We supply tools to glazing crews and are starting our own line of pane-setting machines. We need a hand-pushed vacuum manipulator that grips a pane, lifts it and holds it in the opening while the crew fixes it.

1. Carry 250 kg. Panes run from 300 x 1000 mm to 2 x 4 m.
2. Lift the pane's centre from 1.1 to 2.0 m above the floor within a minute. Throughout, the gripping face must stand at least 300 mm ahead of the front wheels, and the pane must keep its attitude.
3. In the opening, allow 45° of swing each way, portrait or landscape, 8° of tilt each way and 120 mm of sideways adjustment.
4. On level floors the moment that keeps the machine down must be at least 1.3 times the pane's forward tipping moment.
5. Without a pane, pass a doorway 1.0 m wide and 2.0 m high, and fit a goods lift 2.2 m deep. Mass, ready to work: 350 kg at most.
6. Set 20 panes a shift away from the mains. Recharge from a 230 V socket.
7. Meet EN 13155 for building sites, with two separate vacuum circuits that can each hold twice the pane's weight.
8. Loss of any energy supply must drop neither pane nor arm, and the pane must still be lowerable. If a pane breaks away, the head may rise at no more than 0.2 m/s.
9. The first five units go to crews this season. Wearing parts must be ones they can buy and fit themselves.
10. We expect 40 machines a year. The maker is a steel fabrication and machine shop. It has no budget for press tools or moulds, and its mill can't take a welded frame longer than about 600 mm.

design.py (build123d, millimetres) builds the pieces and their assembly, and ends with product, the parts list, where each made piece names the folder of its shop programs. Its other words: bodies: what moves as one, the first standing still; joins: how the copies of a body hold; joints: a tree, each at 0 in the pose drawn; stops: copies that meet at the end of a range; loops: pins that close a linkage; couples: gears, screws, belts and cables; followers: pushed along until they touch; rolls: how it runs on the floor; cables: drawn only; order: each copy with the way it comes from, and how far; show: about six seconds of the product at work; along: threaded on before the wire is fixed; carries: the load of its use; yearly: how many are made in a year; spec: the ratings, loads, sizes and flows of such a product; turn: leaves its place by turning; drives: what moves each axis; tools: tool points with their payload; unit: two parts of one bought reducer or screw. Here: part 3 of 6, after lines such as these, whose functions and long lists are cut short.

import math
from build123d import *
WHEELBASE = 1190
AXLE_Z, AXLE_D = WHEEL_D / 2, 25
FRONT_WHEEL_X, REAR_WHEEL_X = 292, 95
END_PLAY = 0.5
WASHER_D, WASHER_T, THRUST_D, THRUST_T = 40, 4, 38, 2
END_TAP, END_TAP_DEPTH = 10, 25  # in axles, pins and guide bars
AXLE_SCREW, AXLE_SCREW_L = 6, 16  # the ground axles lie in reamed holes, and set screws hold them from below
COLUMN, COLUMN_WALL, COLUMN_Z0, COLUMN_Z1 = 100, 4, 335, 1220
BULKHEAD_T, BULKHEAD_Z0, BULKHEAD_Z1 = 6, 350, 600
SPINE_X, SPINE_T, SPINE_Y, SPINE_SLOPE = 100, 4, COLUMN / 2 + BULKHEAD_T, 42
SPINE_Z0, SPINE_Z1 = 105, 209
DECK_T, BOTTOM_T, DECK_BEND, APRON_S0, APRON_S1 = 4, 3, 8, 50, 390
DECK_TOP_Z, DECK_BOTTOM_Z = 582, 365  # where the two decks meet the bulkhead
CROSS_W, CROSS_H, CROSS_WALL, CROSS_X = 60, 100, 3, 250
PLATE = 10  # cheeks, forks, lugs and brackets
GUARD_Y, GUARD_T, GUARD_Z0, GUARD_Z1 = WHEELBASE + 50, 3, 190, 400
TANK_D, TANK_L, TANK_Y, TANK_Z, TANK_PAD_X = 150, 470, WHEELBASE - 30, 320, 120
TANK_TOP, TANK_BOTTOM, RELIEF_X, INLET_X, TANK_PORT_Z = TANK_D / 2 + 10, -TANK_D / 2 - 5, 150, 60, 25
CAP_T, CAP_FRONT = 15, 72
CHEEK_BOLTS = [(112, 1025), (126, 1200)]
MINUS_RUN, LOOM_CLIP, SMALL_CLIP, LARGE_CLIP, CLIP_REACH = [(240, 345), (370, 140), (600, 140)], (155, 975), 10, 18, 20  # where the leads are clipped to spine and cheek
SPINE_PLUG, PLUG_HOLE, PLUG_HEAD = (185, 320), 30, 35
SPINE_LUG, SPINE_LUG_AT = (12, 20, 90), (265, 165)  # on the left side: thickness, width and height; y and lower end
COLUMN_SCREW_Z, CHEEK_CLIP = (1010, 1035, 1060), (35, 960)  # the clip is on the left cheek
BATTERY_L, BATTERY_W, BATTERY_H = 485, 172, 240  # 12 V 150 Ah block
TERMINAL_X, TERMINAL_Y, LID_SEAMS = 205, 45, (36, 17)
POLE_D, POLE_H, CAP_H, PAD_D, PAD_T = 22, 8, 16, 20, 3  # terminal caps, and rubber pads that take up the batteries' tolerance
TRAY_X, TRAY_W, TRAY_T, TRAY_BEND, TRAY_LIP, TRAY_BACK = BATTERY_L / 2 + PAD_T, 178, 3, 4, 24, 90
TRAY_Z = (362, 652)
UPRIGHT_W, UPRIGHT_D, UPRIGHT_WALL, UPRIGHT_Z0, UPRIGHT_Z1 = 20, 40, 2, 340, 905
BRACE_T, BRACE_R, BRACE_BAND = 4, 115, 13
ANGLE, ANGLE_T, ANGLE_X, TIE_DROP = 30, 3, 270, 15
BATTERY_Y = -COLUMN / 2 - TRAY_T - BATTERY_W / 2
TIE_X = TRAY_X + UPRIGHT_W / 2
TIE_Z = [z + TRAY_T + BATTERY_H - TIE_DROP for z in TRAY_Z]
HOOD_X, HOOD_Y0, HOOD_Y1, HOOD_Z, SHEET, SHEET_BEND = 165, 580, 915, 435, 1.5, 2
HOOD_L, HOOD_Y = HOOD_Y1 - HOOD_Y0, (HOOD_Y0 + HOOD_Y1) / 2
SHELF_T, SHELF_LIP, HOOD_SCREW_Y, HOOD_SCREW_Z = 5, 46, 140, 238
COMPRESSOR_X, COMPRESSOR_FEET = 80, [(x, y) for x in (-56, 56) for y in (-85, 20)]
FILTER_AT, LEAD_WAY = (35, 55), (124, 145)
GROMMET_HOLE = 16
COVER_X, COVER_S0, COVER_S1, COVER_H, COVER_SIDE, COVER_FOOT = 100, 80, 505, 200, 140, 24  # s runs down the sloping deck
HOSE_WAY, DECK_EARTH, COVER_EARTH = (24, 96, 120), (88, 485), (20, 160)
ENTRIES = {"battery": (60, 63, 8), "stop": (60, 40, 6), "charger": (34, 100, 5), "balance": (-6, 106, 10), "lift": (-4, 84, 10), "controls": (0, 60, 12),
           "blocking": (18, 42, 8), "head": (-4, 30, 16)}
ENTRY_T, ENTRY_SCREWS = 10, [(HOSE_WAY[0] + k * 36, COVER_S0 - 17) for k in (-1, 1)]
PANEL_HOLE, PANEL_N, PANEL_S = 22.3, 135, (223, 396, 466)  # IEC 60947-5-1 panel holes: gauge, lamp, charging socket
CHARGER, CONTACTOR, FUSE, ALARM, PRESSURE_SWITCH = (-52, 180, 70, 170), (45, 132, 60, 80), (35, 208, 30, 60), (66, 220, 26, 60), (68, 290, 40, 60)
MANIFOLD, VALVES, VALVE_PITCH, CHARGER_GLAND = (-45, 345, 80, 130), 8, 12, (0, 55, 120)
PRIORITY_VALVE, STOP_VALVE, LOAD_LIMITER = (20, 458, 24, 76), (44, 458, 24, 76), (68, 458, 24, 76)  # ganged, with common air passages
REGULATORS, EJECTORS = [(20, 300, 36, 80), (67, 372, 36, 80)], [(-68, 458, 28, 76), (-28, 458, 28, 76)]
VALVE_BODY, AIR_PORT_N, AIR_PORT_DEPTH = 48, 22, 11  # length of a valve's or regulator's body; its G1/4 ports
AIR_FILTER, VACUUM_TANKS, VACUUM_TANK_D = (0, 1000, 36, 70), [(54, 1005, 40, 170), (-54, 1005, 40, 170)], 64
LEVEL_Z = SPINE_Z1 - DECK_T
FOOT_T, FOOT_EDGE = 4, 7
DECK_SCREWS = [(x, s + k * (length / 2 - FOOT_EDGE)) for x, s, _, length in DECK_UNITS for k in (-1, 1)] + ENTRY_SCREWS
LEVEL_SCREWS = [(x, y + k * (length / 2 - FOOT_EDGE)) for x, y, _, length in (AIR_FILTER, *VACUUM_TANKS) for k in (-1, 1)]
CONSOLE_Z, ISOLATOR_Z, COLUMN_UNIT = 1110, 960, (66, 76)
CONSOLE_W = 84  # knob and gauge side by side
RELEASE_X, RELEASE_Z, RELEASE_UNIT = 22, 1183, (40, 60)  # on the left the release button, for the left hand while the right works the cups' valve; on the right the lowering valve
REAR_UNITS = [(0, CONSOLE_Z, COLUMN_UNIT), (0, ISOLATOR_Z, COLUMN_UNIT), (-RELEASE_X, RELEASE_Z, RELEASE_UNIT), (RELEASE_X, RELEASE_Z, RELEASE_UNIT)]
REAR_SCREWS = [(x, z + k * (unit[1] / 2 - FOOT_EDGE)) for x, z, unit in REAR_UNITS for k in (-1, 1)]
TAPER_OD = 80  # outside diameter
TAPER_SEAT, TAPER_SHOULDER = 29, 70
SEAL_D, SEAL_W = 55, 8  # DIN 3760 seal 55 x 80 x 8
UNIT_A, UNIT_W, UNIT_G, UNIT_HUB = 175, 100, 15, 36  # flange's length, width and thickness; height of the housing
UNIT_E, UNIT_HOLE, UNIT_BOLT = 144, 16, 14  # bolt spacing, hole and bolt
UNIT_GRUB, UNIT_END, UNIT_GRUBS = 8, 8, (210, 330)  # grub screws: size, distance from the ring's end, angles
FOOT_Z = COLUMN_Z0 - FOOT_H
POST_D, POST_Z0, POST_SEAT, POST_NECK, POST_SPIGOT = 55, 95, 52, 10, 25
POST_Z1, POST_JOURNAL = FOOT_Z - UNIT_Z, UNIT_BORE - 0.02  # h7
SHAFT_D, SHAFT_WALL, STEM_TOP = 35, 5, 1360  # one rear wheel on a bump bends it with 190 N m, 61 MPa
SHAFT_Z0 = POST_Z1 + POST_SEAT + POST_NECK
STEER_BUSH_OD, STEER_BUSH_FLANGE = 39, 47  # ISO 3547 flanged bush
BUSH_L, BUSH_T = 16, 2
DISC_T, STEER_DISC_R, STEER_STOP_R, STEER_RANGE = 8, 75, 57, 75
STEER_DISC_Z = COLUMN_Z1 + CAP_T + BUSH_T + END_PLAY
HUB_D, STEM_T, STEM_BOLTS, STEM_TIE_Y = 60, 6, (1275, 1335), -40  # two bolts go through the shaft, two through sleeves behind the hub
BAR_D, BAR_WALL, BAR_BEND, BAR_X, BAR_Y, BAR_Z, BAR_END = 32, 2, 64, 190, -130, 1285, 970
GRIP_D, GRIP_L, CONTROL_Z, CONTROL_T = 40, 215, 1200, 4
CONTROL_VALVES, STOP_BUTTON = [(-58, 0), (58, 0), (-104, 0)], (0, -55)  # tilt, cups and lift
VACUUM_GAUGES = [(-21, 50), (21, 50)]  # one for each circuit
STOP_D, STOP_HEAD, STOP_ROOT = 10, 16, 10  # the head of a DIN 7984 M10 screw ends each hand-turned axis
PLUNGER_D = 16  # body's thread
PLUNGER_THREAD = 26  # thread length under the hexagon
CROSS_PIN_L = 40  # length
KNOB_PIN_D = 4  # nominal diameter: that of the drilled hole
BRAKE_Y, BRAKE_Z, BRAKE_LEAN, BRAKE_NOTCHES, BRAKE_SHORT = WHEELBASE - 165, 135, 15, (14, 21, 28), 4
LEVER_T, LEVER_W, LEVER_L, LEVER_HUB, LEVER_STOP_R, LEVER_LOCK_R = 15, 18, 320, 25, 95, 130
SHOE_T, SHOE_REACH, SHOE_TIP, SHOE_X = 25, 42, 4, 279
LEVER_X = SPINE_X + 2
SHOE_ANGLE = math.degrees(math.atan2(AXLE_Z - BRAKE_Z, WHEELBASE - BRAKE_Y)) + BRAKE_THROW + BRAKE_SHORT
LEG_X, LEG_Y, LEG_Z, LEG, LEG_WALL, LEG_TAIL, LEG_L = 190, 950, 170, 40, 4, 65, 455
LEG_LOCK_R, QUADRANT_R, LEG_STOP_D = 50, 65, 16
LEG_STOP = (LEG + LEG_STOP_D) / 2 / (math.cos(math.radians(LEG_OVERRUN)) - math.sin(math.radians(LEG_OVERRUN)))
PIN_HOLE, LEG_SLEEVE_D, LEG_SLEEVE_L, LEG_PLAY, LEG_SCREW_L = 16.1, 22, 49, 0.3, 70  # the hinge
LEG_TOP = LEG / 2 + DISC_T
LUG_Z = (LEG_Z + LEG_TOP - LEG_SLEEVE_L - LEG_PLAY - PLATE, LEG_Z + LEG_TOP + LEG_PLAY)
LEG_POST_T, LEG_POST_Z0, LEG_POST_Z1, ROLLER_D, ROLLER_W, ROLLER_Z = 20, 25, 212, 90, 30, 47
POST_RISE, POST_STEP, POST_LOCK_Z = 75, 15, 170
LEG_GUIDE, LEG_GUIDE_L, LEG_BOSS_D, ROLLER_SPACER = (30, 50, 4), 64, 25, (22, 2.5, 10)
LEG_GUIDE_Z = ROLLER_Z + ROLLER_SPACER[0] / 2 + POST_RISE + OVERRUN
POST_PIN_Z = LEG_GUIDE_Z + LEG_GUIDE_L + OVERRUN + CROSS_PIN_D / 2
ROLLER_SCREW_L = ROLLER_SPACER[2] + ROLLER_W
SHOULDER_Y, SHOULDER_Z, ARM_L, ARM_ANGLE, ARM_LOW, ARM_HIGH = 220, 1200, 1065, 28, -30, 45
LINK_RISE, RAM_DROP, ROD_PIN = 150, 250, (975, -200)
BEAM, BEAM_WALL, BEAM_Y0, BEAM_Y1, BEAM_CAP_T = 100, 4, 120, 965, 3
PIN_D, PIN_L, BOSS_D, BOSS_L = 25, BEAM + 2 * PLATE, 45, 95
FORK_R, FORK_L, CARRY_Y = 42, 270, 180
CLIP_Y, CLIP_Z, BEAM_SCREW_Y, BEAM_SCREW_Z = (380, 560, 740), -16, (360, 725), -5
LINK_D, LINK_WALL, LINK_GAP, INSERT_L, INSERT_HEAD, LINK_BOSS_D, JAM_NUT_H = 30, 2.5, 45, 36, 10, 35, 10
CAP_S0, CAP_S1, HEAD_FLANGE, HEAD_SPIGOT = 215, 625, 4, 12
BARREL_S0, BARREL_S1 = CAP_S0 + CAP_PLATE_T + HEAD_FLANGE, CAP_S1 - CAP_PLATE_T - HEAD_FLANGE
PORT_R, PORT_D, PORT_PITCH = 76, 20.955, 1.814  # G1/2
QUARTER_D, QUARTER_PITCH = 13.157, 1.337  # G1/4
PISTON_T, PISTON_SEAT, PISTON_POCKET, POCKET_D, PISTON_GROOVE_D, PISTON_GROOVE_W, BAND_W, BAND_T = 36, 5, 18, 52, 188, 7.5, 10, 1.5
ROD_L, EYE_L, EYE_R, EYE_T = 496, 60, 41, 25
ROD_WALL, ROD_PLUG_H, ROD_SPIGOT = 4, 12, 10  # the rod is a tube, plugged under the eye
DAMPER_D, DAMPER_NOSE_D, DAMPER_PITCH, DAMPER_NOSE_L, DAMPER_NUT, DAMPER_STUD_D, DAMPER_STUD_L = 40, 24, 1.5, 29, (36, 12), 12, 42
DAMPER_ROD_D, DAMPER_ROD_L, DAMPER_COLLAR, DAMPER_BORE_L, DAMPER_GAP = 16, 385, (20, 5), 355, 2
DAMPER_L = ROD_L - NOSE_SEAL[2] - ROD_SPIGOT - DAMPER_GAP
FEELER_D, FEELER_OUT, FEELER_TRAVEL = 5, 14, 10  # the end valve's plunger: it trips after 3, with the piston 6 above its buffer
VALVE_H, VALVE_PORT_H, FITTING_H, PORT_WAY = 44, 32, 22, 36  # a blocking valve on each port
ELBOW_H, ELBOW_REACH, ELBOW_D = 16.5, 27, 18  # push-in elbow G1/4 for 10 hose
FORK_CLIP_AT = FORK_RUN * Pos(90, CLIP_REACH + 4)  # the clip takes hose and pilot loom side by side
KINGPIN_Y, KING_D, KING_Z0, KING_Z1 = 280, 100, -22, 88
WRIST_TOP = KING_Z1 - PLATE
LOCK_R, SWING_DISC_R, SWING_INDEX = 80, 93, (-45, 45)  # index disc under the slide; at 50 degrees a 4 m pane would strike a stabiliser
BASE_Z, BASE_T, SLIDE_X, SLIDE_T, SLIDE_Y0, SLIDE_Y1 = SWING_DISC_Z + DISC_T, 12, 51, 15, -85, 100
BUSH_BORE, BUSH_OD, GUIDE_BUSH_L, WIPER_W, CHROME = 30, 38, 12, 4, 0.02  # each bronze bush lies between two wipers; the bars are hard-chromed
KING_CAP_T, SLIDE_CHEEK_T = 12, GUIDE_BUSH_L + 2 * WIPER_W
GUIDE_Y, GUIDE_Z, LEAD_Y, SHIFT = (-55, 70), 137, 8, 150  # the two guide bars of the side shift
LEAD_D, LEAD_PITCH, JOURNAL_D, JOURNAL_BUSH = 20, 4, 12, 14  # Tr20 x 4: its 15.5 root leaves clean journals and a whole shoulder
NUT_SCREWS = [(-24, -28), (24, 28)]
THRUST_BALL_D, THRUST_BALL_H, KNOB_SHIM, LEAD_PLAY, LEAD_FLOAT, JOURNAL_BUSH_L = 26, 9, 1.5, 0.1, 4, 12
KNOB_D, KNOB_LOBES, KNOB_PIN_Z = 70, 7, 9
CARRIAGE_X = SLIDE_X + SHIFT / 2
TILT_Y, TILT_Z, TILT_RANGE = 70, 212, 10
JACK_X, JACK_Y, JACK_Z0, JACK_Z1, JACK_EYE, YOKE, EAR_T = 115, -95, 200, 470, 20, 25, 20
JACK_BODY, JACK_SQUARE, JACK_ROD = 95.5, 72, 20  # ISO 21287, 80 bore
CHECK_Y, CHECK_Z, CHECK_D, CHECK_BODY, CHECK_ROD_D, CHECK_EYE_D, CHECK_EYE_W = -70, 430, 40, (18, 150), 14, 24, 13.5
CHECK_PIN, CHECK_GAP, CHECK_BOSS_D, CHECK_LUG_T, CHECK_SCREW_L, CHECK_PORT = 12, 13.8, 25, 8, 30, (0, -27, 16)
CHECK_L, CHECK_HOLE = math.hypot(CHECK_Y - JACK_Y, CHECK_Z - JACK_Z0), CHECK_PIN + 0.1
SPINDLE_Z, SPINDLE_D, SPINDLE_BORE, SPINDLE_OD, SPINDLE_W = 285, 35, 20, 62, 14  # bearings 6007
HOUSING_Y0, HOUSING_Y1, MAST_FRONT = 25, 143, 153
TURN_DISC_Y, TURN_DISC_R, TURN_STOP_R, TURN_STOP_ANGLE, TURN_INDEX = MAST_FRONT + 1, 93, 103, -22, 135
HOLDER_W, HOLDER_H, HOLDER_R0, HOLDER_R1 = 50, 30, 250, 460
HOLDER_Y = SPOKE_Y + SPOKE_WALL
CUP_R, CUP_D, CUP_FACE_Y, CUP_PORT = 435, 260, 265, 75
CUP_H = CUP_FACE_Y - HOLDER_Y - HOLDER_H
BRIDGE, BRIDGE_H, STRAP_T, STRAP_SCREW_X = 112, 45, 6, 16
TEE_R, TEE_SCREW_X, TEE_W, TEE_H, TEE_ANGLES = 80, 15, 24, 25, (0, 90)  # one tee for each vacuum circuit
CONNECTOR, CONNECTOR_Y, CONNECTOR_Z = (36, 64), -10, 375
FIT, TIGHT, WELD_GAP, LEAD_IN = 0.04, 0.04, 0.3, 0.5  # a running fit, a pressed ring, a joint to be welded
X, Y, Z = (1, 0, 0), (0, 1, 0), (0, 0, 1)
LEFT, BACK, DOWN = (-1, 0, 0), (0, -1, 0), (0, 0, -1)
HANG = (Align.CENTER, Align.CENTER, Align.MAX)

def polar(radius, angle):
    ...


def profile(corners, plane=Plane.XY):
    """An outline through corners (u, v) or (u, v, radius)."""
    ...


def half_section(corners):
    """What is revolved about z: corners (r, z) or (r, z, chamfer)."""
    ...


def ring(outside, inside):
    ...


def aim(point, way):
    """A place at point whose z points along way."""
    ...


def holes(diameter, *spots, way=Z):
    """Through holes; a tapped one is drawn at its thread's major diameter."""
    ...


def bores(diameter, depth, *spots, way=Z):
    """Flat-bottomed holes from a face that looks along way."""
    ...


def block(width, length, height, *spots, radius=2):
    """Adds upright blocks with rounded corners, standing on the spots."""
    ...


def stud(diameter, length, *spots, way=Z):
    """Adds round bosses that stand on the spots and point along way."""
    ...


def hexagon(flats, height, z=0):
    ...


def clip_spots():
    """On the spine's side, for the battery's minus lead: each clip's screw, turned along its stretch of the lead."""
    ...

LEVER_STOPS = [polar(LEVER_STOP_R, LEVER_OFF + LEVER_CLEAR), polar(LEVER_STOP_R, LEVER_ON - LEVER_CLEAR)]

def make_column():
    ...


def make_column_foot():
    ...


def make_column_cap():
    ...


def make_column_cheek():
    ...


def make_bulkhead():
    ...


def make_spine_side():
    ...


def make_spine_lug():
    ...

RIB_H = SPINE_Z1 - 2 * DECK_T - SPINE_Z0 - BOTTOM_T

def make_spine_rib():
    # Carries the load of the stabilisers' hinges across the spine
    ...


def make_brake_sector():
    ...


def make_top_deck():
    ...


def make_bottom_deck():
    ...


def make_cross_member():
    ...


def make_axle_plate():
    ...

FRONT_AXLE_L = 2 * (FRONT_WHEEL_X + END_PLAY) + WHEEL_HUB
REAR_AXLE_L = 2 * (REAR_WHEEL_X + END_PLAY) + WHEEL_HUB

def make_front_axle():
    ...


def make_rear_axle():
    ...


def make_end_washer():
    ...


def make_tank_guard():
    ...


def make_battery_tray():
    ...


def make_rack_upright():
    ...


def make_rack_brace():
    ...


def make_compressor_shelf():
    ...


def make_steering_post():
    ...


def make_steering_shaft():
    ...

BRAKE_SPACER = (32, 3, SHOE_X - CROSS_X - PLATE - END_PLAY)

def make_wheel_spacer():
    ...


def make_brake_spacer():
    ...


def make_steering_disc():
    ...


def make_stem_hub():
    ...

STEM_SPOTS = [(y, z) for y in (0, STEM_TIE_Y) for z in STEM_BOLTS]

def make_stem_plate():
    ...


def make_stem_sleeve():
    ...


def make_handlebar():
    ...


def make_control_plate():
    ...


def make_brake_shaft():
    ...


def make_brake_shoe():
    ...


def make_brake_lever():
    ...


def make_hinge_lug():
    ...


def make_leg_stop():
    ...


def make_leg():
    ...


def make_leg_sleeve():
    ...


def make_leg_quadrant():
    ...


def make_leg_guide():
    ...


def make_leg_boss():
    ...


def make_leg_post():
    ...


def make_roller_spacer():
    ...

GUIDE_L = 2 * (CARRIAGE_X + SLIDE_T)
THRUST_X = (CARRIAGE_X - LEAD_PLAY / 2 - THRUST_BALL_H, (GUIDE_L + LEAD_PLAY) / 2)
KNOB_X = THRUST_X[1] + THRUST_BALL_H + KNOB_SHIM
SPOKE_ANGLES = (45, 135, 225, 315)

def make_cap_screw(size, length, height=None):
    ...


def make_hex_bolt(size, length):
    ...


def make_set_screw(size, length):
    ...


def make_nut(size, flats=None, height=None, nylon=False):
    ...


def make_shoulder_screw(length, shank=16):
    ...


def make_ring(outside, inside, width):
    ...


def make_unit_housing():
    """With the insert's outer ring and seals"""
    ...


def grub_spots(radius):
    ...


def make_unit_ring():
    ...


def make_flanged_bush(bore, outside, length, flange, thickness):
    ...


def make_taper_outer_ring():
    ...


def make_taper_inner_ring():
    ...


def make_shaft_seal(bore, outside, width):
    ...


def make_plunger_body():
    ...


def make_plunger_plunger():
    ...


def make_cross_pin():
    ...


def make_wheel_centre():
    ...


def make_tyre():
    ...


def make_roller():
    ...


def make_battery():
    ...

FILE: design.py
def make_compressor():
    with BuildPart() as compressor:
        block(128, 135, 8, (0, -32, 0), radius=8)
        block(60, 120, 12, (0, -32, 8))
        stud(96, 190, (0, -150, 64), way=Y)
        stud(108, 85, (0, 40, 64), way=Y)
        stud(58, 118, (0, 82, 64))
        block(78, 72, 4, *[(0, 82, z) for z in range(126, 170, 10)], radius=10)
        block(78, 72, 18, (0, 82, 176), radius=8)
        stud(16, 14, (0, 118, 185), way=Y)
        stud(16, 14, (0, 46, 185), way=BACK)
        holes(6.6, *COMPRESSOR_FEET)
    return compressor.part


def make_grommet():
    r = GROMMET_HOLE / 2
    with BuildPart() as grommet:
        revolve(half_section([(5, -2), (r + 1, -2, 1), (r + 1, 0), (r, 0), (r, SHELF_T), (r + 2, SHELF_T), (r + 2, SHELF_T + 2, 1), (5, SHELF_T + 2)]), Axis.Z)
    return grommet.part


def make_spine_plug():
    r = PLUG_HOLE / 2
    with BuildPart() as plug:
        revolve(half_section([(0, 4), (PLUG_HEAD / 2, 4, 2), (PLUG_HEAD / 2, 0), (r, 0), (r, -SPINE_T), (r + 0.4, -SPINE_T), (r - 1, -SPINE_T - 4), (r - 1.5, -SPINE_T - 4),
            (r - 1.5, 2), (0, 2)]), Axis.Z)
    return plug.part


def make_cable_entry():
    """It stands on the deck; the cover comes down over it and lies against its sealed rim."""
    x, width, height = HOSE_WAY
    face = COVER_S0 - (ENTRY_T - SHEET) / 2
    with BuildPart() as entry:
        for grow, start in ((-1, face), (10, COVER_S0 + SHEET)):
            with BuildSketch(Plane.XZ.offset(-start)):
                with Locations((x, 0)):
                    RectangleRounded(width + grow, 2 * height + grow, 12 + grow / 2)
                    Rectangle(2 * width, 2 * height, align=(Align.CENTER, Align.MAX), mode=Mode.SUBTRACT)
            extrude(amount=start - face - ENTRY_T)
        block(width - 1, COVER_FOOT, FOOT_T, (x, face - COVER_FOOT / 2 + 3, 0))
        holes(4.5, *ENTRY_SCREWS)
        for u, n, diameter in ENTRIES.values():
            holes(diameter + 0.4, (u, COVER_S0, n), way=Y)
    return entry.part


def make_cable_gland():
    with BuildPart() as gland:
        revolve(half_section([(0, -8), (8, -8), (8, 5.5), (10.5, 5.5), (10.5, 25, 3), (0, 25)]), Axis.Z)
        hexagon(19, 3.5)
        holes(7, (0, 0))
    return gland.part


def make_ring_terminal():
    with BuildPart() as terminal:
        stud(9, 2)
        block(4, 12, 2, (0, -9, 0), radius=1)
        holes(4.3, (0, 0))
    return terminal.part


def make_rubber_pad():
    with BuildPart() as pad:
        Cone(0.42 * PAD_D, PAD_D / 2, PAD_T, align=HANG)
    return pad.part


def make_intake_filter():
    with BuildPart() as cap:
        revolve(profile([(0, -14), (11, -14), (11, 0), (62, 0), (56, 62, 30), (0, 68)], Plane.XZ), Axis.Z)
    return cap.part


def unit_foot(width, length):
    block(width, length, FOOT_T, radius=3)
    holes(4.5, (0, length / 2 - FOOT_EDGE), (0, FOOT_EDGE - length / 2))


def make_charger():
    _, _, width, length = CHARGER
    with BuildPart() as charger:
        unit_foot(width, length)
        block(width - 14, length - 30, 120, radius=4)
        block(width, 3, 100, *[(0, y, 16) for y in range(-60, 61, 12)], radius=1)
        bores(16, 10, CHARGER_GLAND)
    return charger.part


def make_contactor():
    _, _, width, length = CONTACTOR
    with BuildPart() as contactor:
        unit_foot(width, length)
        block(width - 6, length - 30, 55, radius=6)
        stud(18, 18, (-15, 0, 55), (15, 0, 55))  # the studs' boots
    return contactor.part


def make_fuse():
    _, _, width, length = FUSE
    with BuildPart() as fuse:
        unit_foot(width, length)
        block(width, length - 28, 24, radius=4)
        stud(6, 8, (0, -9, 24), (0, 9, 24))
    return fuse.part


def make_alarm_unit():
    _, _, width, length = ALARM
    with BuildPart() as alarm:
        unit_foot(width, length)
        block(width, length - 28, 60, radius=3)
        stud(14, 4, (0, 7, 60))  # the sounder
    return alarm.part


def make_pressure_switch():
    _, _, width, length = PRESSURE_SWITCH
    with BuildPart() as switch:
        unit_foot(width, length)
        block(30, 30, 30)
        stud(28, 62)
    return switch.part


def make_valve_manifold():
    _, _, width, length = MANIFOLD
    rows = [(k - (VALVES - 1) / 2) * VALVE_PITCH for k in range(VALVES)]
    with BuildPart() as manifold:
        unit_foot(width, length)
        block(width - 10, length - 30, 30)
        block(width, VALVE_PITCH - 1, 38, *[(0, y, 30) for y in rows])
        stud(10, 14, *[(x, y, 68) for x in (-16, 16) for y in rows])
    return manifold.part


def make_air_filter():
    _, _, width, length = AIR_FILTER
    head = TANK_Z + TANK_PORT_Z - LEVEL_Z - 14
    with BuildPart() as air_filter:  # it hangs upright on its bracket, with room under the bowl's drain
        unit_foot(width, length)
        block(3, 30, head + 28, (width / 2 - 1.5, 0, 0), radius=1)
        block(width - 2, 36, 28, (0, 0, head), radius=4)
        stud(28, 65, (0, 0, head), way=DOWN)
        stud(10, 78, (0, 0, head), way=DOWN)
    return air_filter.part


def make_vacuum_tank():
    _, _, width, length = VACUUM_TANKS[0]
    with BuildPart() as tank:
        with Locations((0, 0, VACUUM_TANK_D / 2 + FOOT_T + 2)):
            Cylinder(VACUUM_TANK_D / 2, length - 30, rotation=(90, 0, 0))
        fillet(tank.edges().filter_by(GeomType.CIRCLE), 14)
        unit_foot(width, length)
        block(24, length - 70, 12)
    return tank.part


def make_stop_valve():
    _, _, width, length = STOP_VALVE
    with BuildPart() as valve:
        unit_foot(width, length)
        block(width, length - 28, 40)
        block(width - 2, 26, 46, (0, -11, 40))
        stud(16, 14, (0, 13, 40))
    return valve.part


def air_ports(*ends):
    """G1/4 ports in a body's upper (-1) and lower (1) end."""
    for end in ends:
        bores(QUARTER_D, AIR_PORT_DEPTH, (0, end * VALVE_BODY / 2, AIR_PORT_N), way=(0, end, 0))


def make_preset_valve(*ports):
    _, _, width, length = LOAD_LIMITER
    with BuildPart() as valve:
        unit_foot(width, length)
        block(width, VALVE_BODY, 40)
        stud(20, 60)
        hexagon(14, 8, 60)
        air_ports(*ports)
    return valve.part


def make_regulator(*ports):
    _, _, width, length = REGULATORS[0]
    with BuildPart() as regulator:
        unit_foot(width, length)
        block(width, VALVE_BODY, 42, radius=4)
        stud(32, 66)
        stud(24, 88)
        air_ports(*ports)
    return regulator.part


def make_ejector():
    _, _, width, length = EJECTORS[0]
    with BuildPart() as ejector:
        unit_foot(width, length)
        block(width - 4, length - 28, 48)
        stud(16, 30, (0, -12, 48))
        stud(13, 14, (0, 12, 48))
    return ejector.part


def make_console():
    with BuildPart() as console:
        unit_foot(*COLUMN_UNIT)
        block(CONSOLE_W, VALVE_BODY, 44, radius=4)
        stud(34, 68, (-CONSOLE_W / 4, 0, 0))
        stud(40, 58, (CONSOLE_W / 4, 0, 0))
        bores(34, 3, (CONSOLE_W / 4, 0, 58))
    return console.part


def make_release_valve():
    with BuildPart() as valve:
        unit_foot(*RELEASE_UNIT)
        block(RELEASE_UNIT[0], 32, 30, radius=4)
        extrude(ring(32, 27), amount=52)  # the guard stands above the button
        stud(22, 42)
    return valve.part


def make_isolator():
    with BuildPart() as isolator:
        unit_foot(*COLUMN_UNIT)
        stud(46, 34)
        stud(16, 48)
        block(54, 9, 16, (10, 0, 44), radius=3)
    return isolator.part


def make_panel_unit(head, height, behind):
    """A button, lamp or socket on an M22 x 1.5 neck."""
    with BuildPart() as unit:
        revolve(half_section([(0, -behind), (10, -behind), (10, -14), (11, -14), (11, 0), (14.5, 0), (14.5, height / 2), (head / 2, height / 2 + 1), (head / 2, height, 2), (0, height)]),
            Axis.Z)
    return unit.part


def make_gauge(diameter):
    r = diameter / 2
    with BuildPart() as gauge:
        revolve(half_section([(0, -14), (11, -14), (11, 0), (r, 0), (r, 24, 2), (r - 4.5, 24), (r - 4.5, 21), (0, 21)]), Axis.Z)
    return gauge.part


def make_hand_valve():
    with BuildPart() as valve:
        block(40, 36, 46, (0, 0, -46), radius=4)
        stud(22, 13)
        stud(17, 26)
        stud(20, 16, (0, -18, -26), way=BACK)
    return valve.part


def make_port_valve():
    with BuildPart() as valve:
        stud(PORT_D, 13, way=DOWN)
        stud(30, 20)
        hexagon(27, VALVE_H - 20, 20)
        stud(12, 24, (0, 0, VALVE_PORT_H), way=X)
        holes(10, (0, 0))
        bores(QUARTER_D, 11, (0, 0, VALVE_H))
    return valve.part


def make_hose_fitting():
    with BuildPart() as fitting:
        stud(QUARTER_D, 7, way=DOWN)
        hexagon(16, 5.5)
        stud(14, ELBOW_H)
        stud(ELBOW_D, ELBOW_REACH + ELBOW_D / 2, (-ELBOW_D / 2, 0, ELBOW_H), way=X)
        bores(8.5, 7 + ELBOW_H, (0, 0, -7), way=DOWN)
        bores(9, ELBOW_REACH + 5, (ELBOW_REACH, 0, ELBOW_H), way=X)
        bores(10, 14, (ELBOW_REACH, 0, ELBOW_H), way=X)
    return fitting.part


def make_end_valve():
    with BuildPart() as valve:
        stud(QUARTER_D, 13, way=DOWN)
        stud(18, 20)
        hexagon(19, VALVE_H - 20, 20)
        bores(FEELER_D + 0.1, 13 + FEELER_TRAVEL + 2, (0, 0, -13), way=DOWN)
    return valve.part


def make_end_valve_plunger():
    tip = -HEAD_FLANGE - HEAD_SPIGOT - FEELER_OUT
    with BuildPart() as plunger:
        revolve(half_section([(0, tip), (FEELER_D / 2, tip, 1), (FEELER_D / 2, 0), (0, 0)]), Axis.Z)
    return plunger.part


def make_damper():
    nose, bore, end = DAMPER_NOSE_D / 2, DAMPER_ROD_D / 2 + 0.05, DAMPER_L + DAMPER_STUD_L
    with BuildPart() as damper:
        revolve(half_section([(bore, -DAMPER_NOSE_L), (nose, -DAMPER_NOSE_L, 1), (nose, 0), (DAMPER_D / 2, 0), (DAMPER_D / 2, DAMPER_L, 1), (DAMPER_STUD_D / 2, DAMPER_L),
            (DAMPER_STUD_D / 2, end, 0.6), (0, end), (0, DAMPER_BORE_L), (bore, DAMPER_BORE_L)]), Axis.Z)
    return damper.part


def make_damper_rod():
    with BuildPart() as rod:
        stud(DAMPER_ROD_D, DAMPER_ROD_L)
        stud(*DAMPER_COLLAR)
        stud(DAMPER_STUD_D, DAMPER_STUD_L, way=DOWN)
        with BuildSketch(Plane.XY.offset(-DAMPER_STUD_L)):  # a key holds it while its nut is tightened
            RegularPolygon(2.5, 6, major_radius=False)
        extrude(amount=5, mode=Mode.SUBTRACT)
    return rod.part


def make_breather():
    with BuildPart() as breather:
        stud(QUARTER_D, 9, way=DOWN)
        hexagon(17, 8)
        stud(15, FITTING_H)
        bores(8, FITTING_H + 6, (0, 0, -9), way=DOWN)
        holes(5, (0, 0, 14), way=X)
    return breather.part


def make_grip(outside, inside, length):
    with BuildPart() as grip:
        revolve(half_section([(0, -5), (outside / 2, -5, 3), (outside / 2, length, 1.5), (inside / 2, length), (inside / 2, 0), (0, 0)]), Axis.Z)
    return grip.part


def make_stem_plug():
    spigot = SHAFT_D / 2 - SHAFT_WALL - 0.1
    with BuildPart() as plug:
        revolve(half_section([(0, -14), (spigot, -14, 1), (spigot, 0), (20, 0), (20, 8, 3), (10, 8), (10, 26, 3), (0, 26)]), Axis.Z)
    return plug.part


def make_knob():
    with BuildPart() as knob:
        stud(6, 12, way=DOWN)
        revolve(profile([(0, 0), (9, 0), (9, 10), (20, 26, 5), (17, 40, 8), (0, 40)], Plane.XZ), Axis.Z)
    return knob.part


def make_bridge_handle():
    half = BRIDGE / 2 + 9
    with BuildPart() as handle:
        extrude(profile([(-half, 0), (-half + 18, 0), (-half + 18, BRIDGE_H - 14, 8), (half - 18, BRIDGE_H - 14, 8), (half - 18, 0), (half, 0), (half, BRIDGE_H, 18), (-half, BRIDGE_H, 18)],
            Plane.XZ), amount=10, both=True)
        holes(6.6, (-BRIDGE / 2, 0), (BRIDGE / 2, 0))
        bores(11, BRIDGE_H - 10, (-BRIDGE / 2, 0, BRIDGE_H), (BRIDGE / 2, 0, BRIDGE_H))
    return handle.part


def make_hose_clip(bore):
    height = bore / 2 + 2
    with BuildPart() as clip:
        block(14, 26, 2, (0, -6, 0))
        stud(2 * height, 14, (-7, -CLIP_REACH, height), way=X)
        holes(bore, (0, -CLIP_REACH, height), way=X)
        holes(4.5, (0, 0))
    return clip.part


def make_band_clamp():
    with BuildPart() as clamp:
        stud(LINK_D + 1.6, 12)
        block(20, 12, 12, (0, -LINK_D / 2 - 4, 0))
        stud(8, 28, (-10, -LINK_D / 2 - 5, 6), way=X)
        holes(LINK_D, (0, 0))
    return clamp.part


def make_lead_screw():
    with BuildPart() as screw:
        stud(LEAD_D, CARRIAGE_X - LEAD_FLOAT + THRUST_X[0], (0, 0, LEAD_FLOAT - CARRIAGE_X))
        stud(JOURNAL_D - FIT, GUIDE_L / 2 + KNOB_X + 22, (0, 0, -GUIDE_L / 2))
        holes(KNOB_PIN_D, (0, 0, KNOB_X + KNOB_PIN_Z), way=Y)
    return screw.part


def make_lead_nut():
    rise = GUIDE_Z - BASE_Z - BASE_T
    with BuildPart() as nut:
        block(2 * (SLIDE_X - SLIDE_CHEEK_T - 1), 70, 10, (0, -LEAD_Y, 0))
        block(36, LEAD_D + 14, rise + LEAD_D / 2 + 7)
        holes(LEAD_D + 0.1, (0, 0, rise), way=X)
        holes(6.6, *[(x, y - LEAD_Y) for x, y in NUT_SCREWS])
    return nut.part


def make_handwheel():
    with BuildPart() as wheel:
        revolve(profile([(JOURNAL_D / 2, 0), (13, 0), (13, 18), (KNOB_D / 2, 22, 5), (KNOB_D / 2, 38, 5), (0, 34), (0, 24), (JOURNAL_D / 2, 24)], Plane.XZ), Axis.Z)
        holes(20, *[polar(KNOB_D / 2 + 3, 360 * k / KNOB_LOBES) for k in range(KNOB_LOBES)])  # lobes, for the whole hand's grip
        holes(KNOB_PIN_D, (0, 0, KNOB_PIN_Z), way=Y)
    return wheel.part


def make_tilt_cylinder():
    with BuildPart() as body:
        Cylinder(16, JACK_EYE - END_PLAY, rotation=(0, 90, 0))
        block(JACK_EYE - END_PLAY, 30, 24)
        block(JACK_BODY, JACK_BODY, 18, (0, 0, 24), (0, 0, 123), radius=8)
        block(JACK_BODY - 8, JACK_BODY - 8, 81, (0, 0, 42), radius=28)
        stud(16, 81, *[(x * JACK_SQUARE / 2, y * JACK_SQUARE / 2, 42) for x in (-1, 1) for y in (-1, 1)])
        stud(14, 14, (0, -JACK_BODY / 2, 33), (0, -JACK_BODY / 2, 132), way=BACK)
        holes(16.02, (0, 0, 0), way=X)
        bores(JACK_ROD + 0.1, 90, (0, 0, 141))
    return body.part


def make_tilt_rod():
    eye = JACK_Z1 - JACK_Z0
    with BuildPart() as rod:
        stud(JACK_ROD, eye - 153, (0, 0, 95))
        hexagon(24, 10, eye - 58)
        stud(19, 34, (0, 0, eye - 48))
        with Locations((0, 0, eye)):
            Cylinder(18, JACK_EYE - END_PLAY, rotation=(0, 90, 0))
        holes(16.02, (0, 0, eye), way=X)
    return rod.part


def make_speed_check():
    top, foot = CHECK_BODY
    with BuildPart() as body:
        Cylinder(CHECK_EYE_D / 2, CHECK_EYE_W, rotation=(0, 90, 0))
        block(CHECK_EYE_W, 20, top)
        stud(CHECK_D, foot - top, (0, 0, top))
        block(24, 22, 40, (0, -23, top + 6))  # the stop valve
        stud(8, 10, CHECK_PORT)
        holes(CHECK_PIN + 0.02, (0, 0, 0), way=X)
        bores(CHECK_ROD_D + 0.1, 100, (0, 0, foot))
    return body.part


def make_speed_check_rod():
    inner = CHECK_BODY[1] - 65
    with BuildPart() as rod:
        stud(CHECK_ROD_D, CHECK_L - CHECK_EYE_D - inner, (0, 0, inner))
        block(CHECK_EYE_W, 18, CHECK_EYE_D, (0, 0, CHECK_L - CHECK_EYE_D))
        with Locations((0, 0, CHECK_L)):
            Cylinder(CHECK_EYE_D / 2, CHECK_EYE_W, rotation=(0, 90, 0))
        holes(CHECK_PIN + 0.02, (0, 0, CHECK_L), way=X)
    return rod.part


def make_cup_plate():
    with BuildPart() as plate:
        revolve(half_section([(0, -52), (8, -52, 1), (8, 0), (20, 0), (20, 14), (34, 20), (34, 26), (CUP_D / 2 - 40, 30), (CUP_D / 2 - 22, 38), (CUP_D / 2 - 22, 46), (0, 46)]), Axis.Z)
        stud(24, 10, (CUP_PORT, 0, 24))
        holes(QUARTER_D, (CUP_PORT, 0))
    return plate.part


def make_cup_lip():
    with BuildPart() as lip:
        revolve(half_section([(CUP_D / 2 - 22, 38), (CUP_D / 2 - 31, 34), (CUP_D / 2 - 29, 31), (CUP_D / 2 - 16, 37), (CUP_D / 2, CUP_H - 3), (CUP_D / 2, CUP_H), (CUP_D / 2 - 8, CUP_H),
            (CUP_D / 2 - 22, 53), (CUP_D / 2 - 40, 53), (CUP_D / 2 - 40, 46), (CUP_D / 2 - 22, 46)]), Axis.Z)
    return lip.part


def make_angle_valve():
    with BuildPart() as valve:
        stud(QUARTER_D, 10, way=DOWN)
        hexagon(19, 24)
        stud(13, 22, (0, 0, 14), way=BACK)
        block(7, 24, 6, (0, 0, 24))
        bores(8, 26, (0, 0, -10), way=DOWN)
        bores(6, 22, (0, -22, 14), way=BACK)
    return valve.part


def make_loom_connector():
    with BuildPart() as connector:
        unit_foot(*CONNECTOR)
        block(CONNECTOR[0], CONNECTOR[0], 28, radius=4)
        stud(24, 40)
    return connector.part


def make_vacuum_tee():
    with BuildPart() as tee:
        block(2 * TEE_SCREW_X + 12, TEE_W, TEE_H)
        stud(8, 8, (-5, 0, TEE_H), (5, 0, TEE_H))  # the silencers of the two cups' vents
        holes(5.5, (-TEE_SCREW_X, 0), (TEE_SCREW_X, 0))
    return tee.part


# ---------------------------------------------------------------- places


def side(x):
    """For a plate drawn in side view, with its first face at x."""
    return aim((x, 0, 0), X)


def pair(place, x, thickness):
    """Right and left plate, their inner faces x from the middle."""
    return [place * side(x), place * side(-x - thickness)]


def across(y):
    """For a plate drawn as seen from behind, with its front face at y."""
    return aim((0, y, 0), BACK)


def ends(half, *places):
    """Both ends of each place's z axis, looking outward."""
    return [place * turn * Pos(0, 0, half) for place in places for turn in (Rot(0, 0, 0), Rot(180, 0, 0))]


def sides(x, y, z, place=Location()):
    """A spot on the right and its twin on the left, looking outward."""
    return [place * aim((x, y, z), X), place * aim((-x, y, z), LEFT)]


def spot(place, x=0, y=0, z=0):
    return [round(v, 3) for v in (place * Pos(x, y, z)).position]


def way(place, direction):
    return [round(v, 6) for v in (place * Pos(*direction)).position - place.position]


FLOOR = Location()
SLOPE = Pos(0, SPINE_Y, DECK_TOP_Z) * Rot(-SPINE_SLOPE, 0, 0)
DECK = SLOPE * Pos(0, 0, DECK_T)
SHELF, HOOD, TANK = Pos(0, HOOD_Y, SPINE_Z1), Pos(0, HOOD_Y, HOOD_Z), Pos(0, TANK_Y, TANK_Z)
COMPRESSORS = [SHELF * Pos(x, 0, SHELF_T) for x in (COMPRESSOR_X, -COMPRESSOR_X)]
TRAYS = [Pos(0, -COLUMN / 2, z) for z in TRAY_Z]
POLES = [Pos(x, BATTERY_Y + TERMINAL_Y, z + TRAY_T + BATTERY_H + POLE_H) for z, x in zip(sorted(2 * TRAY_Z), (-TERMINAL_X, TERMINAL_X, TERMINAL_X, -TERMINAL_X))]
LIPS = [tray * across(-TRAY_W) for tray in TRAYS]
TIES = [Pos(x, 0, z) for z in TIE_Z for x in (TIE_X, -TIE_X)]
CLAMP_Y = BATTERY_Y - BATTERY_W / 2 - ANGLE_T
FRONT_AXLE, REAR_AXLE = aim((0, WHEELBASE, AXLE_Z), X), aim((0, 0, AXLE_Z), X)
WHEELS = ends(FRONT_WHEEL_X, FRONT_AXLE) + ends(REAR_WHEEL_X, REAR_AXLE)
COLUMN_UNITS = [aim((x, -COLUMN / 2, z), BACK) for x, z, _ in REAR_UNITS]
UNIT = aim((0, 0, FOOT_Z), DOWN)
AXLE_SCREWS = [aim((x, y, AXLE_Z - (AXLE_D - FIT) / 2 - AXLE_SCREW_L), DOWN) for x, y in ((CROSS_X + PLATE / 2, WHEELBASE), (-CROSS_X - PLATE / 2, WHEELBASE), (0, 0))]
UNIT_SCREWS = [*[DECK * Pos(x, s, FOOT_T) for x, s in DECK_SCREWS], *[Pos(x, y, LEVEL_Z + FOOT_T) for x, y in LEVEL_SCREWS], *[aim((x, -COLUMN / 2 - FOOT_T, z), BACK) for x, z in REAR_SCREWS]]

# Elbows that point away from the deck: the priority valve's outlet, the lift regulator's inlet and its outlet
DECK_ELBOWS = [DECK * aim((x, s + end * VALVE_BODY / 2, AIR_PORT_N), (0, end, 0)) * Rot(0, 0, -90 * end) for (x, s, *_), end in ((PRIORITY_VALVE, -1), (REGULATORS[0], 1), (REGULATORS[0], -1))]
CONTROLS = Pos(BAR_X, BAR_Y, CONTROL_Z)
PANEL = [DECK * aim((COVER_X, s, PANEL_N), X) for s in PANEL_S]
EARTHS = [DECK * Pos(*DECK_EARTH), DECK * aim((COVER_EARTH[0], COVER_S1 - SHEET, COVER_EARTH[1]), BACK)]
BRAKE = aim((0, BRAKE_Y, BRAKE_Z), X)
SHOES = [BRAKE * Rot(0, 0, SHOE_ANGLE) * Pos(0, 0, z) for z in (SHOE_X, -SHOE_X - SHOE_T)]
LEVER = BRAKE * Rot(0, 0, BRAKE_LEAN) * Pos(0, 0, LEVER_X)
LEGS = [Pos(LEG_X, LEG_Y, LEG_Z), Pos(-LEG_X, LEG_Y, LEG_Z) * Rot(0, 0, -90)]
LEG_GUIDES = [leg * Pos(LEG_L + LEG_GUIDE[0] / 2, 0, LEG_GUIDE_Z - LEG_Z) * Rot(0, 0, turn) for leg, turn in zip(LEGS, (0, 180))]
LEG_BOSSES = [guide * aim((0, LEG_GUIDE[1] / 2, POST_LOCK_Z - LEG_GUIDE_Z), Y) for guide in LEG_GUIDES]
POST_RISES = (0, POST_RISE)
POSTS = [leg * Pos(LEG_L + LEG_GUIDE[0] / 2, 0, rise - LEG_Z) for leg, rise in zip(LEGS, POST_RISES)]
ROLLERS = [post * aim((LEG_POST_T / 2 + ROLLER_SPACER[2], 0, ROLLER_Z), X) for post in POSTS]

SHOULDER = Pos(0, SHOULDER_Y, SHOULDER_Z)
ARM = SHOULDER * Rot(ARM_ANGLE, 0, 0)
LINK = SHOULDER * Pos(0, 0, LINK_RISE) * Rot(ARM_ANGLE, 0, 0)
LINK_ENDS = [LINK * aim((0, 0, 0), Y), LINK * aim((0, ARM_L, 0), BACK)]
WRIST = SHOULDER * Pos(0, *polar(ARM_L, ARM_ANGLE))
LINK_PINS = [SHOULDER * aim((0, 0, LINK_RISE), X), WRIST * aim((0, 0, LINK_RISE), X)]
CHEEK_PINS = [aim((0, y, z), X) for y, z in CHEEK_BOLTS]
CLIPS = [ARM * aim((BEAM / 2, y, CLIP_Z), X) for y in CLIP_Y] + [side(COLUMN / 2 + PLATE) * Pos(LOOM_CLIP[0] - CLIP_REACH, LOOM_CLIP[1]) * Rot(0, 0, 90)]
LEAD_CLIPS = [side(SPINE_X) * place for place in clip_spots()] + [aim((-COLUMN / 2 - PLATE, CHEEK_CLIP[0] + CLIP_REACH, CHEEK_CLIP[1]), LEFT) * Rot(0, 0, -90)]


def ram_line(angle):
    """Length and slope of the lift cylinder, from pin to pin, with the beam at that angle."""
    _, y, z = (Pos(0, 0, RAM_DROP) * Rot(angle, 0, 0) * Pos(0, *ROD_PIN)).position
    return math.hypot(y, z), math.degrees(math.atan2(z, y))


RAM_L, RAM_ANGLE = ram_line(ARM_ANGLE)
RAM = SHOULDER * Pos(0, 0, -RAM_DROP) * Rot(RAM_ANGLE, 0, 0)
ROD_S = RAM_L - EYE_L - ROD_PLUG_H - ROD_L
PISTON_S = ROD_S - PISTON_T + PISTON_SEAT


def ram(s, facing=Y):
    return RAM * aim((0, s, 0), facing)


PORTS = [ram(BARREL_S0 - HEAD_FLANGE, BACK) * Pos(0, PORT_R) * Rot(0, 0, 180), ram(BARREL_S1 + HEAD_FLANGE) * Pos(0, -PORT_R) * Rot(0, 0, 180)]
END_VALVE = ram(BARREL_S0 - HEAD_FLANGE, BACK) * Pos(0, -PORT_R)
FORK_CLIP = RAM * side(-PIN_L / 2) * FORK_CLIP_AT * Rot(0, 180, 0)
HEAD = WRIST * Pos(0, KINGPIN_Y, 0)
CROSS = HEAD * Pos(0, 0, SPINDLE_Z)
SPINDLE = CROSS * aim((0, HOUSING_Y0, 0), Y)
SPOKES = [CROSS * Rot(0, angle, 0) for angle in SPOKE_ANGLES]
CIRCUITS = [CROSS * Rot(0, angle, 0) for angle in TEE_ANGLES]
CUPS = [spoke * aim((0, HOLDER_Y + HOLDER_H, CUP_R), Y) for spoke in SPOKES]
STRAPS = [spoke * Pos(0, HOLDER_Y + HOLDER_H / 2, HOLDER_R1) for spoke in SPOKES]
BRIDGES = [strap * Pos(0, 0, STRAP_T) for strap in STRAPS] + [ARM * aim((-PIN_L / 2, CARRY_Y, 10), LEFT)]
GUIDES = [HEAD * aim((0, y, GUIDE_Z), X) for y in GUIDE_Y]
WIPERS = ends(SLIDE_X - WIPER_W, *GUIDES) + ends(SLIDE_CHEEK_T - SLIDE_X - WIPER_W, *GUIDES)  # their lips look away from the bush
LEAD = HEAD * aim((0, LEAD_Y, GUIDE_Z), X)
JACKS = [HEAD * aim((x, JACK_Y, JACK_Z1), DOWN) for x in (JACK_X, -JACK_X)]
CHECK = HEAD * aim((0, CHECK_Y, CHECK_Z), (0, JACK_Y - CHECK_Y, JACK_Z0 - CHECK_Z))
CHECK_PINS = [HEAD * aim((0, y, z), X) for y, z in ((CHECK_Y, CHECK_Z), (JACK_Y, JACK_Z0))]
# Shoulder, cylinder base, wrist, rod eye and tilt share one pin, boss and pair of needle bearings.
PIVOTS = [place * side(0) for place in (ARM, RAM, WRIST, RAM * Pos(0, RAM_L, 0), HEAD * Pos(0, TILT_Y, TILT_Z))]
SHAFT_ENDS = ends(PIN_L / 2, *PIVOTS) + ends(FRONT_AXLE_L / 2, FRONT_AXLE) + ends(REAR_AXLE_L / 2, REAR_AXLE) + ends(GUIDE_L / 2, *GUIDES)
TAPERS = [HEAD * Pos(0, 0, KING_Z1 - TAPER_SEAT), HEAD * aim((0, 0, KING_Z0 + TAPER_SEAT), DOWN)]
LOCK_SEATS = [*[Pos(k * (LEG_X - LEG_LOCK_R), LEG_Y, LUG_Z[1] + PLATE) for k in (1, -1)], HEAD * aim((LOCK_R, 0, WRIST_TOP), DOWN), CROSS * aim((LOCK_R, MAST_FRONT - PLATE, 0), BACK),
              LEVER * Pos(0, LEVER_LOCK_R, LEVER_T), *[boss * Pos(0, 0, PLATE) for boss in LEG_BOSSES]]
LOCK_WALLS = [*4 * [PLATE], LEVER_T, *2 * [PLATE + LEG_GUIDE[2]]]
PLUNGERS = [seat * Pos(0, 0, PLUNGER_THREAD - wall) for seat, wall in zip(LOCK_SEATS, LOCK_WALLS)]  # each set flush with its plate's far face
STOP_SCREWS = [Pos(0, STEER_STOP_R, COLUMN_Z1 + CAP_T), *[BRAKE * Pos(u, v, SPINE_X) for u, v in LEVER_STOPS], HEAD * Pos(-LOCK_R, 0, KING_Z1),
               CROSS * across(MAST_FRONT) * aim(polar(TURN_STOP_R, TURN_STOP_ANGLE), DOWN)]
PANEL_NUTS = [*[place * aim((0, 0, -SHEET), DOWN) for place in (*PANEL, HOOD * Pos(*FILTER_AT))], *[CONTROLS * Pos(x, y, CONTROL_T) for x, y in CONTROL_VALVES],
              *[CONTROLS * aim(at, DOWN) for at in (STOP_BUTTON, *VACUUM_GAUGES)]]


def copies(piece, places):
    return [place * piece for place in places]


if __name__ == "__main__":
    assembly = Compound(children=[
        Pos(0, 0, COLUMN_Z0) * make_column(),  # Column-1
        Pos(0, 0, FOOT_Z) * make_column_foot(),  # Column foot-1
        Pos(0, 0, COLUMN_Z1) * make_column_cap(),  # Column cap-1
        *copies(make_column_cheek(), pair(FLOOR, COLUMN / 2, PLATE)),  # Column cheek
        across(SPINE_Y) * Pos(0, (BULKHEAD_Z0 + BULKHEAD_Z1) / 2) * make_bulkhead(),  # Bulkhead-1
        *copies(make_spine_side(), pair(FLOOR, SPINE_X - SPINE_T, SPINE_T)),  # Spine side
        Pos(-SPINE_X - SPINE_LUG[0] / 2, *SPINE_LUG_AT) * make_spine_lug(),  # Spine lug-1
        *copies(make_spine_plug(), sides(SPINE_X, *SPINE_PLUG)),  # Spine plug
        SLOPE * make_top_deck(),  # Top deck-1
        Pos(0, 0, DECK_BOTTOM_Z - DECK_TOP_Z) * SLOPE * make_bottom_deck(),  # Bottom deck-1
        across(LEG_Y + DECK_T / 2) * Pos(0, SPINE_Z0 + BOTTOM_T + RIB_H / 2) * make_spine_rib(),  # Spine rib-1
        BRAKE * Pos(0, 0, SPINE_X - PLATE) * make_brake_sector(),  # Brake sector-1
        aim((0, WHEELBASE, SPINE_Z0 + CROSS_H / 2), X) * make_cross_member(),  # Cross member-1
        *copies(make_axle_plate(), pair(FLOOR, CROSS_X, PLATE)),  # Axle plate
        FRONT_AXLE * make_front_axle(),  # Front axle-1
        *copies(make_set_screw(AXLE_SCREW, AXLE_SCREW_L), AXLE_SCREWS),  # Axle screw
        across(GUARD_Y + GUARD_T) * make_tank_guard(),  # Tank guard-1
        SHELF * make_compressor_shelf(),  # Compressor shelf-1
        *copies(make_battery_tray(), TRAYS),  # Battery tray
        *copies(make_rack_upright(), [Pos(x, -(COLUMN + UPRIGHT_D) / 2, UPRIGHT_Z0) for x in (TIE_X, -TIE_X)]),  # Rack upright
        *copies(make_rack_brace(), [place for tray in TRAYS for place in pair(tray, TRAY_X, BRACE_T)]),  # Rack brace
        *copies(make_hinge_lug(), [place for z in LUG_Z for place in (Pos(LEG_X, LEG_Y, z), Pos(-LEG_X, LEG_Y, z + PLATE) * Rot(0, 180, 0))]),  # Hinge lug
        *copies(make_leg_stop(), [Pos(k * (LEG_X + LEG_STOP), LEG_Y + LEG_STOP, LUG_Z[0]) for k in (1, -1)]),  # Leg stop
        *copies(make_wheel_centre(), WHEELS),  # Wheel centre
        *copies(make_tyre(), WHEELS),  # Tyre
        *copies(make_end_washer(), SHAFT_ENDS),  # End washer
        *copies(make_cap_screw(END_TAP, 25), [place * Pos(0, 0, WASHER_T) for place in SHAFT_ENDS]),  # End screw
        *copies(make_ring(THRUST_D, PIN_D + 0.2, THRUST_T), ends(BOSS_L / 2 + END_PLAY / 2, *PIVOTS) + ends(CROSS_X + PLATE, FRONT_AXLE)),  # Thrust washer
        *copies(make_cap_screw(STOP_D, 12, 6), STOP_SCREWS),  # Stop screw
        *copies(make_plunger_body(), PLUNGERS),  # Plunger body
        *copies(make_plunger_plunger(), PLUNGERS),  # Plunger pin
        *copies(make_nut(PLUNGER_D, height=8), LOCK_SEATS),  # Plunger nut
        *copies(make_taper_outer_ring(), TAPERS),  # Taper bearing outer ring
        *copies(make_taper_inner_ring(), TAPERS),  # Taper bearing inner ring
        *copies(make_shaft_seal(SEAL_D, TAPER_OD, SEAL_W), [place * aim((0, 0, TAPER_SEAT), DOWN) for place in TAPERS]),  # Shaft seal
        *copies(make_ring(BUSH_OD + TIGHT, BUSH_BORE + FIT, GUIDE_BUSH_L), ends(SLIDE_X - WIPER_W - GUIDE_BUSH_L, *GUIDES)),  # Guide bush
        *copies(make_shaft_seal(BUSH_BORE - CHROME - FIT, BUSH_OD + TIGHT, WIPER_W), WIPERS),  # Wiper

        UNIT * make_unit_housing(),  # Steering bearing housing-1
        UNIT * make_unit_ring(),  # Steering bearing ring-1
        *copies(make_hex_bolt(UNIT_BOLT, 30), [UNIT * Pos(k * UNIT_E / 2, 0, UNIT_G) for k in (1, -1)]),  # Bearing bolt
        *copies(make_set_screw(UNIT_GRUB, UNIT_GRUB), [UNIT * place for place in grub_spots(POST_JOURNAL / 2 + UNIT_GRUB)]),  # Bearing screw
        Pos(0, 0, COLUMN_Z1 + CAP_T) * make_flanged_bush(SHAFT_D, STEER_BUSH_OD + TIGHT, BUSH_L, STEER_BUSH_FLANGE, BUSH_T),  # Steering bush-1
        Pos(0, 0, POST_Z0) * make_steering_post(),  # Steering post-1
        Pos(0, 0, SHAFT_Z0) * make_steering_shaft(),  # Steering shaft-1
        REAR_AXLE * make_rear_axle(),  # Rear axle-1
        *copies(make_wheel_spacer(), ends(POST_D / 2, REAR_AXLE)),  # Wheel spacer
        Pos(0, 0, STEER_DISC_Z) * make_steering_disc(),  # Steering disc-1
        Pos(0, 0, STEER_DISC_Z + DISC_T) * make_stem_hub(),  # Stem hub-1
        *copies(make_stem_plate(), pair(FLOOR, HUB_D / 2, STEM_T)),  # Stem plate
        *copies(make_stem_sleeve(), [aim((-HUB_D / 2, STEM_TIE_Y, z), X) for z in STEM_BOLTS]),  # Stem sleeve
        *copies(make_hex_bolt(10, 90), [aim((HUB_D / 2 + STEM_T, y, z), X) for y, z in STEM_SPOTS]),  # Stem bolt
        *copies(make_nut(10, nylon=True), [aim((-HUB_D / 2 - STEM_T, y, z), LEFT) for y, z in STEM_SPOTS]),  # Stem nut
        Pos(0, 0, STEM_TOP) * make_stem_plug(),  # Stem plug-1
        Pos(0, BAR_Y, BAR_Z) * make_handlebar(),  # Handlebar-1
        *copies(make_grip(GRIP_D, BAR_D, GRIP_L), [Pos(x, BAR_Y, BAR_END) for x in (BAR_X, -BAR_X)]),  # Handlebar grip
        CONTROLS * make_control_plate(),  # Control plate-1
        *copies(make_hand_valve(), [CONTROLS * Pos(x, y) for x, y in CONTROL_VALVES]),  # Hand valve
        CONTROLS * Pos(*STOP_BUTTON, CONTROL_T) * make_panel_unit(40, 30, 45),  # Stop button-1
        *copies(make_gauge(40), [CONTROLS * Pos(x, y, CONTROL_T) for x, y in VACUUM_GAUGES]),  # Vacuum gauge

        BRAKE * Rot(0, 0, SHOE_ANGLE) * make_brake_shaft(),  # Brake shaft-1
        *copies(make_brake_shoe(), SHOES),  # Brake shoe
        *copies(make_brake_spacer(), ends(SHOE_X - BRAKE_SPACER[2], BRAKE)),  # Brake spacer
        LEVER * make_brake_lever(),  # Brake lever-1
        LEVER * aim((0, LEVER_L, LEVER_T / 2), Y) * make_knob(),  # Brake knob-1
        *copies(make_cross_pin(), [*[shoe * aim((0, CROSS_PIN_L / 2, SHOE_T / 2), Y) for shoe in SHOES], LEVER * aim((CROSS_PIN_L / 2, 0, LEVER_T / 2), X), *[post * aim((CROSS_PIN_L / 2, 0, POST_PIN_Z), X) for post in POSTS]]),  # Cross pin

        *copies(make_leg(), [leg * side(-LEG_TAIL) for leg in LEGS]),  # Leg
        *copies(make_leg_quadrant(), [LEGS[0] * Pos(0, 0, LEG / 2), LEGS[1] * aim((0, 0, LEG / 2 + DISC_T), DOWN)]),  # Leg quadrant
        *copies(make_leg_sleeve(), [leg * Pos(0, 0, LEG_TOP - LEG_SLEEVE_L) for leg in LEGS]),  # Leg sleeve
        *copies(make_leg_guide(), LEG_GUIDES),  # Leg guide
        *copies(make_leg_boss(), LEG_BOSSES),  # Leg boss
        *copies(make_leg_post(), [post * Pos(0, 0, LEG_POST_Z0) for post in POSTS]),  # Leg post
        *copies(make_roller_spacer(), [place * Pos(0, 0, -ROLLER_SPACER[2]) for place in ROLLERS]),  # Roller spacer
        *copies(make_roller(), [place * Pos(0, 0, END_PLAY / 2) for place in ROLLERS]),  # Roller
        *copies(make_shoulder_screw(ROLLER_SCREW_L), [place * Pos(0, 0, ROLLER_W) for place in ROLLERS]),  # Roller screw
        *copies(make_shoulder_screw(LEG_SCREW_L), [Pos(x, LEG_Y, LUG_Z[1] + PLATE) for x in (LEG_X, -LEG_X)]),  # Leg screw
        *copies(make_nut(12, nylon=True), [aim((x, LEG_Y, LUG_Z[1] + PLATE - LEG_SCREW_L), DOWN) for x in (LEG_X, -LEG_X)]),  # Leg nut

        *copies(make_battery(), [Pos(0, BATTERY_Y, z + TRAY_T) for z in TRAY_Z]),  # Battery
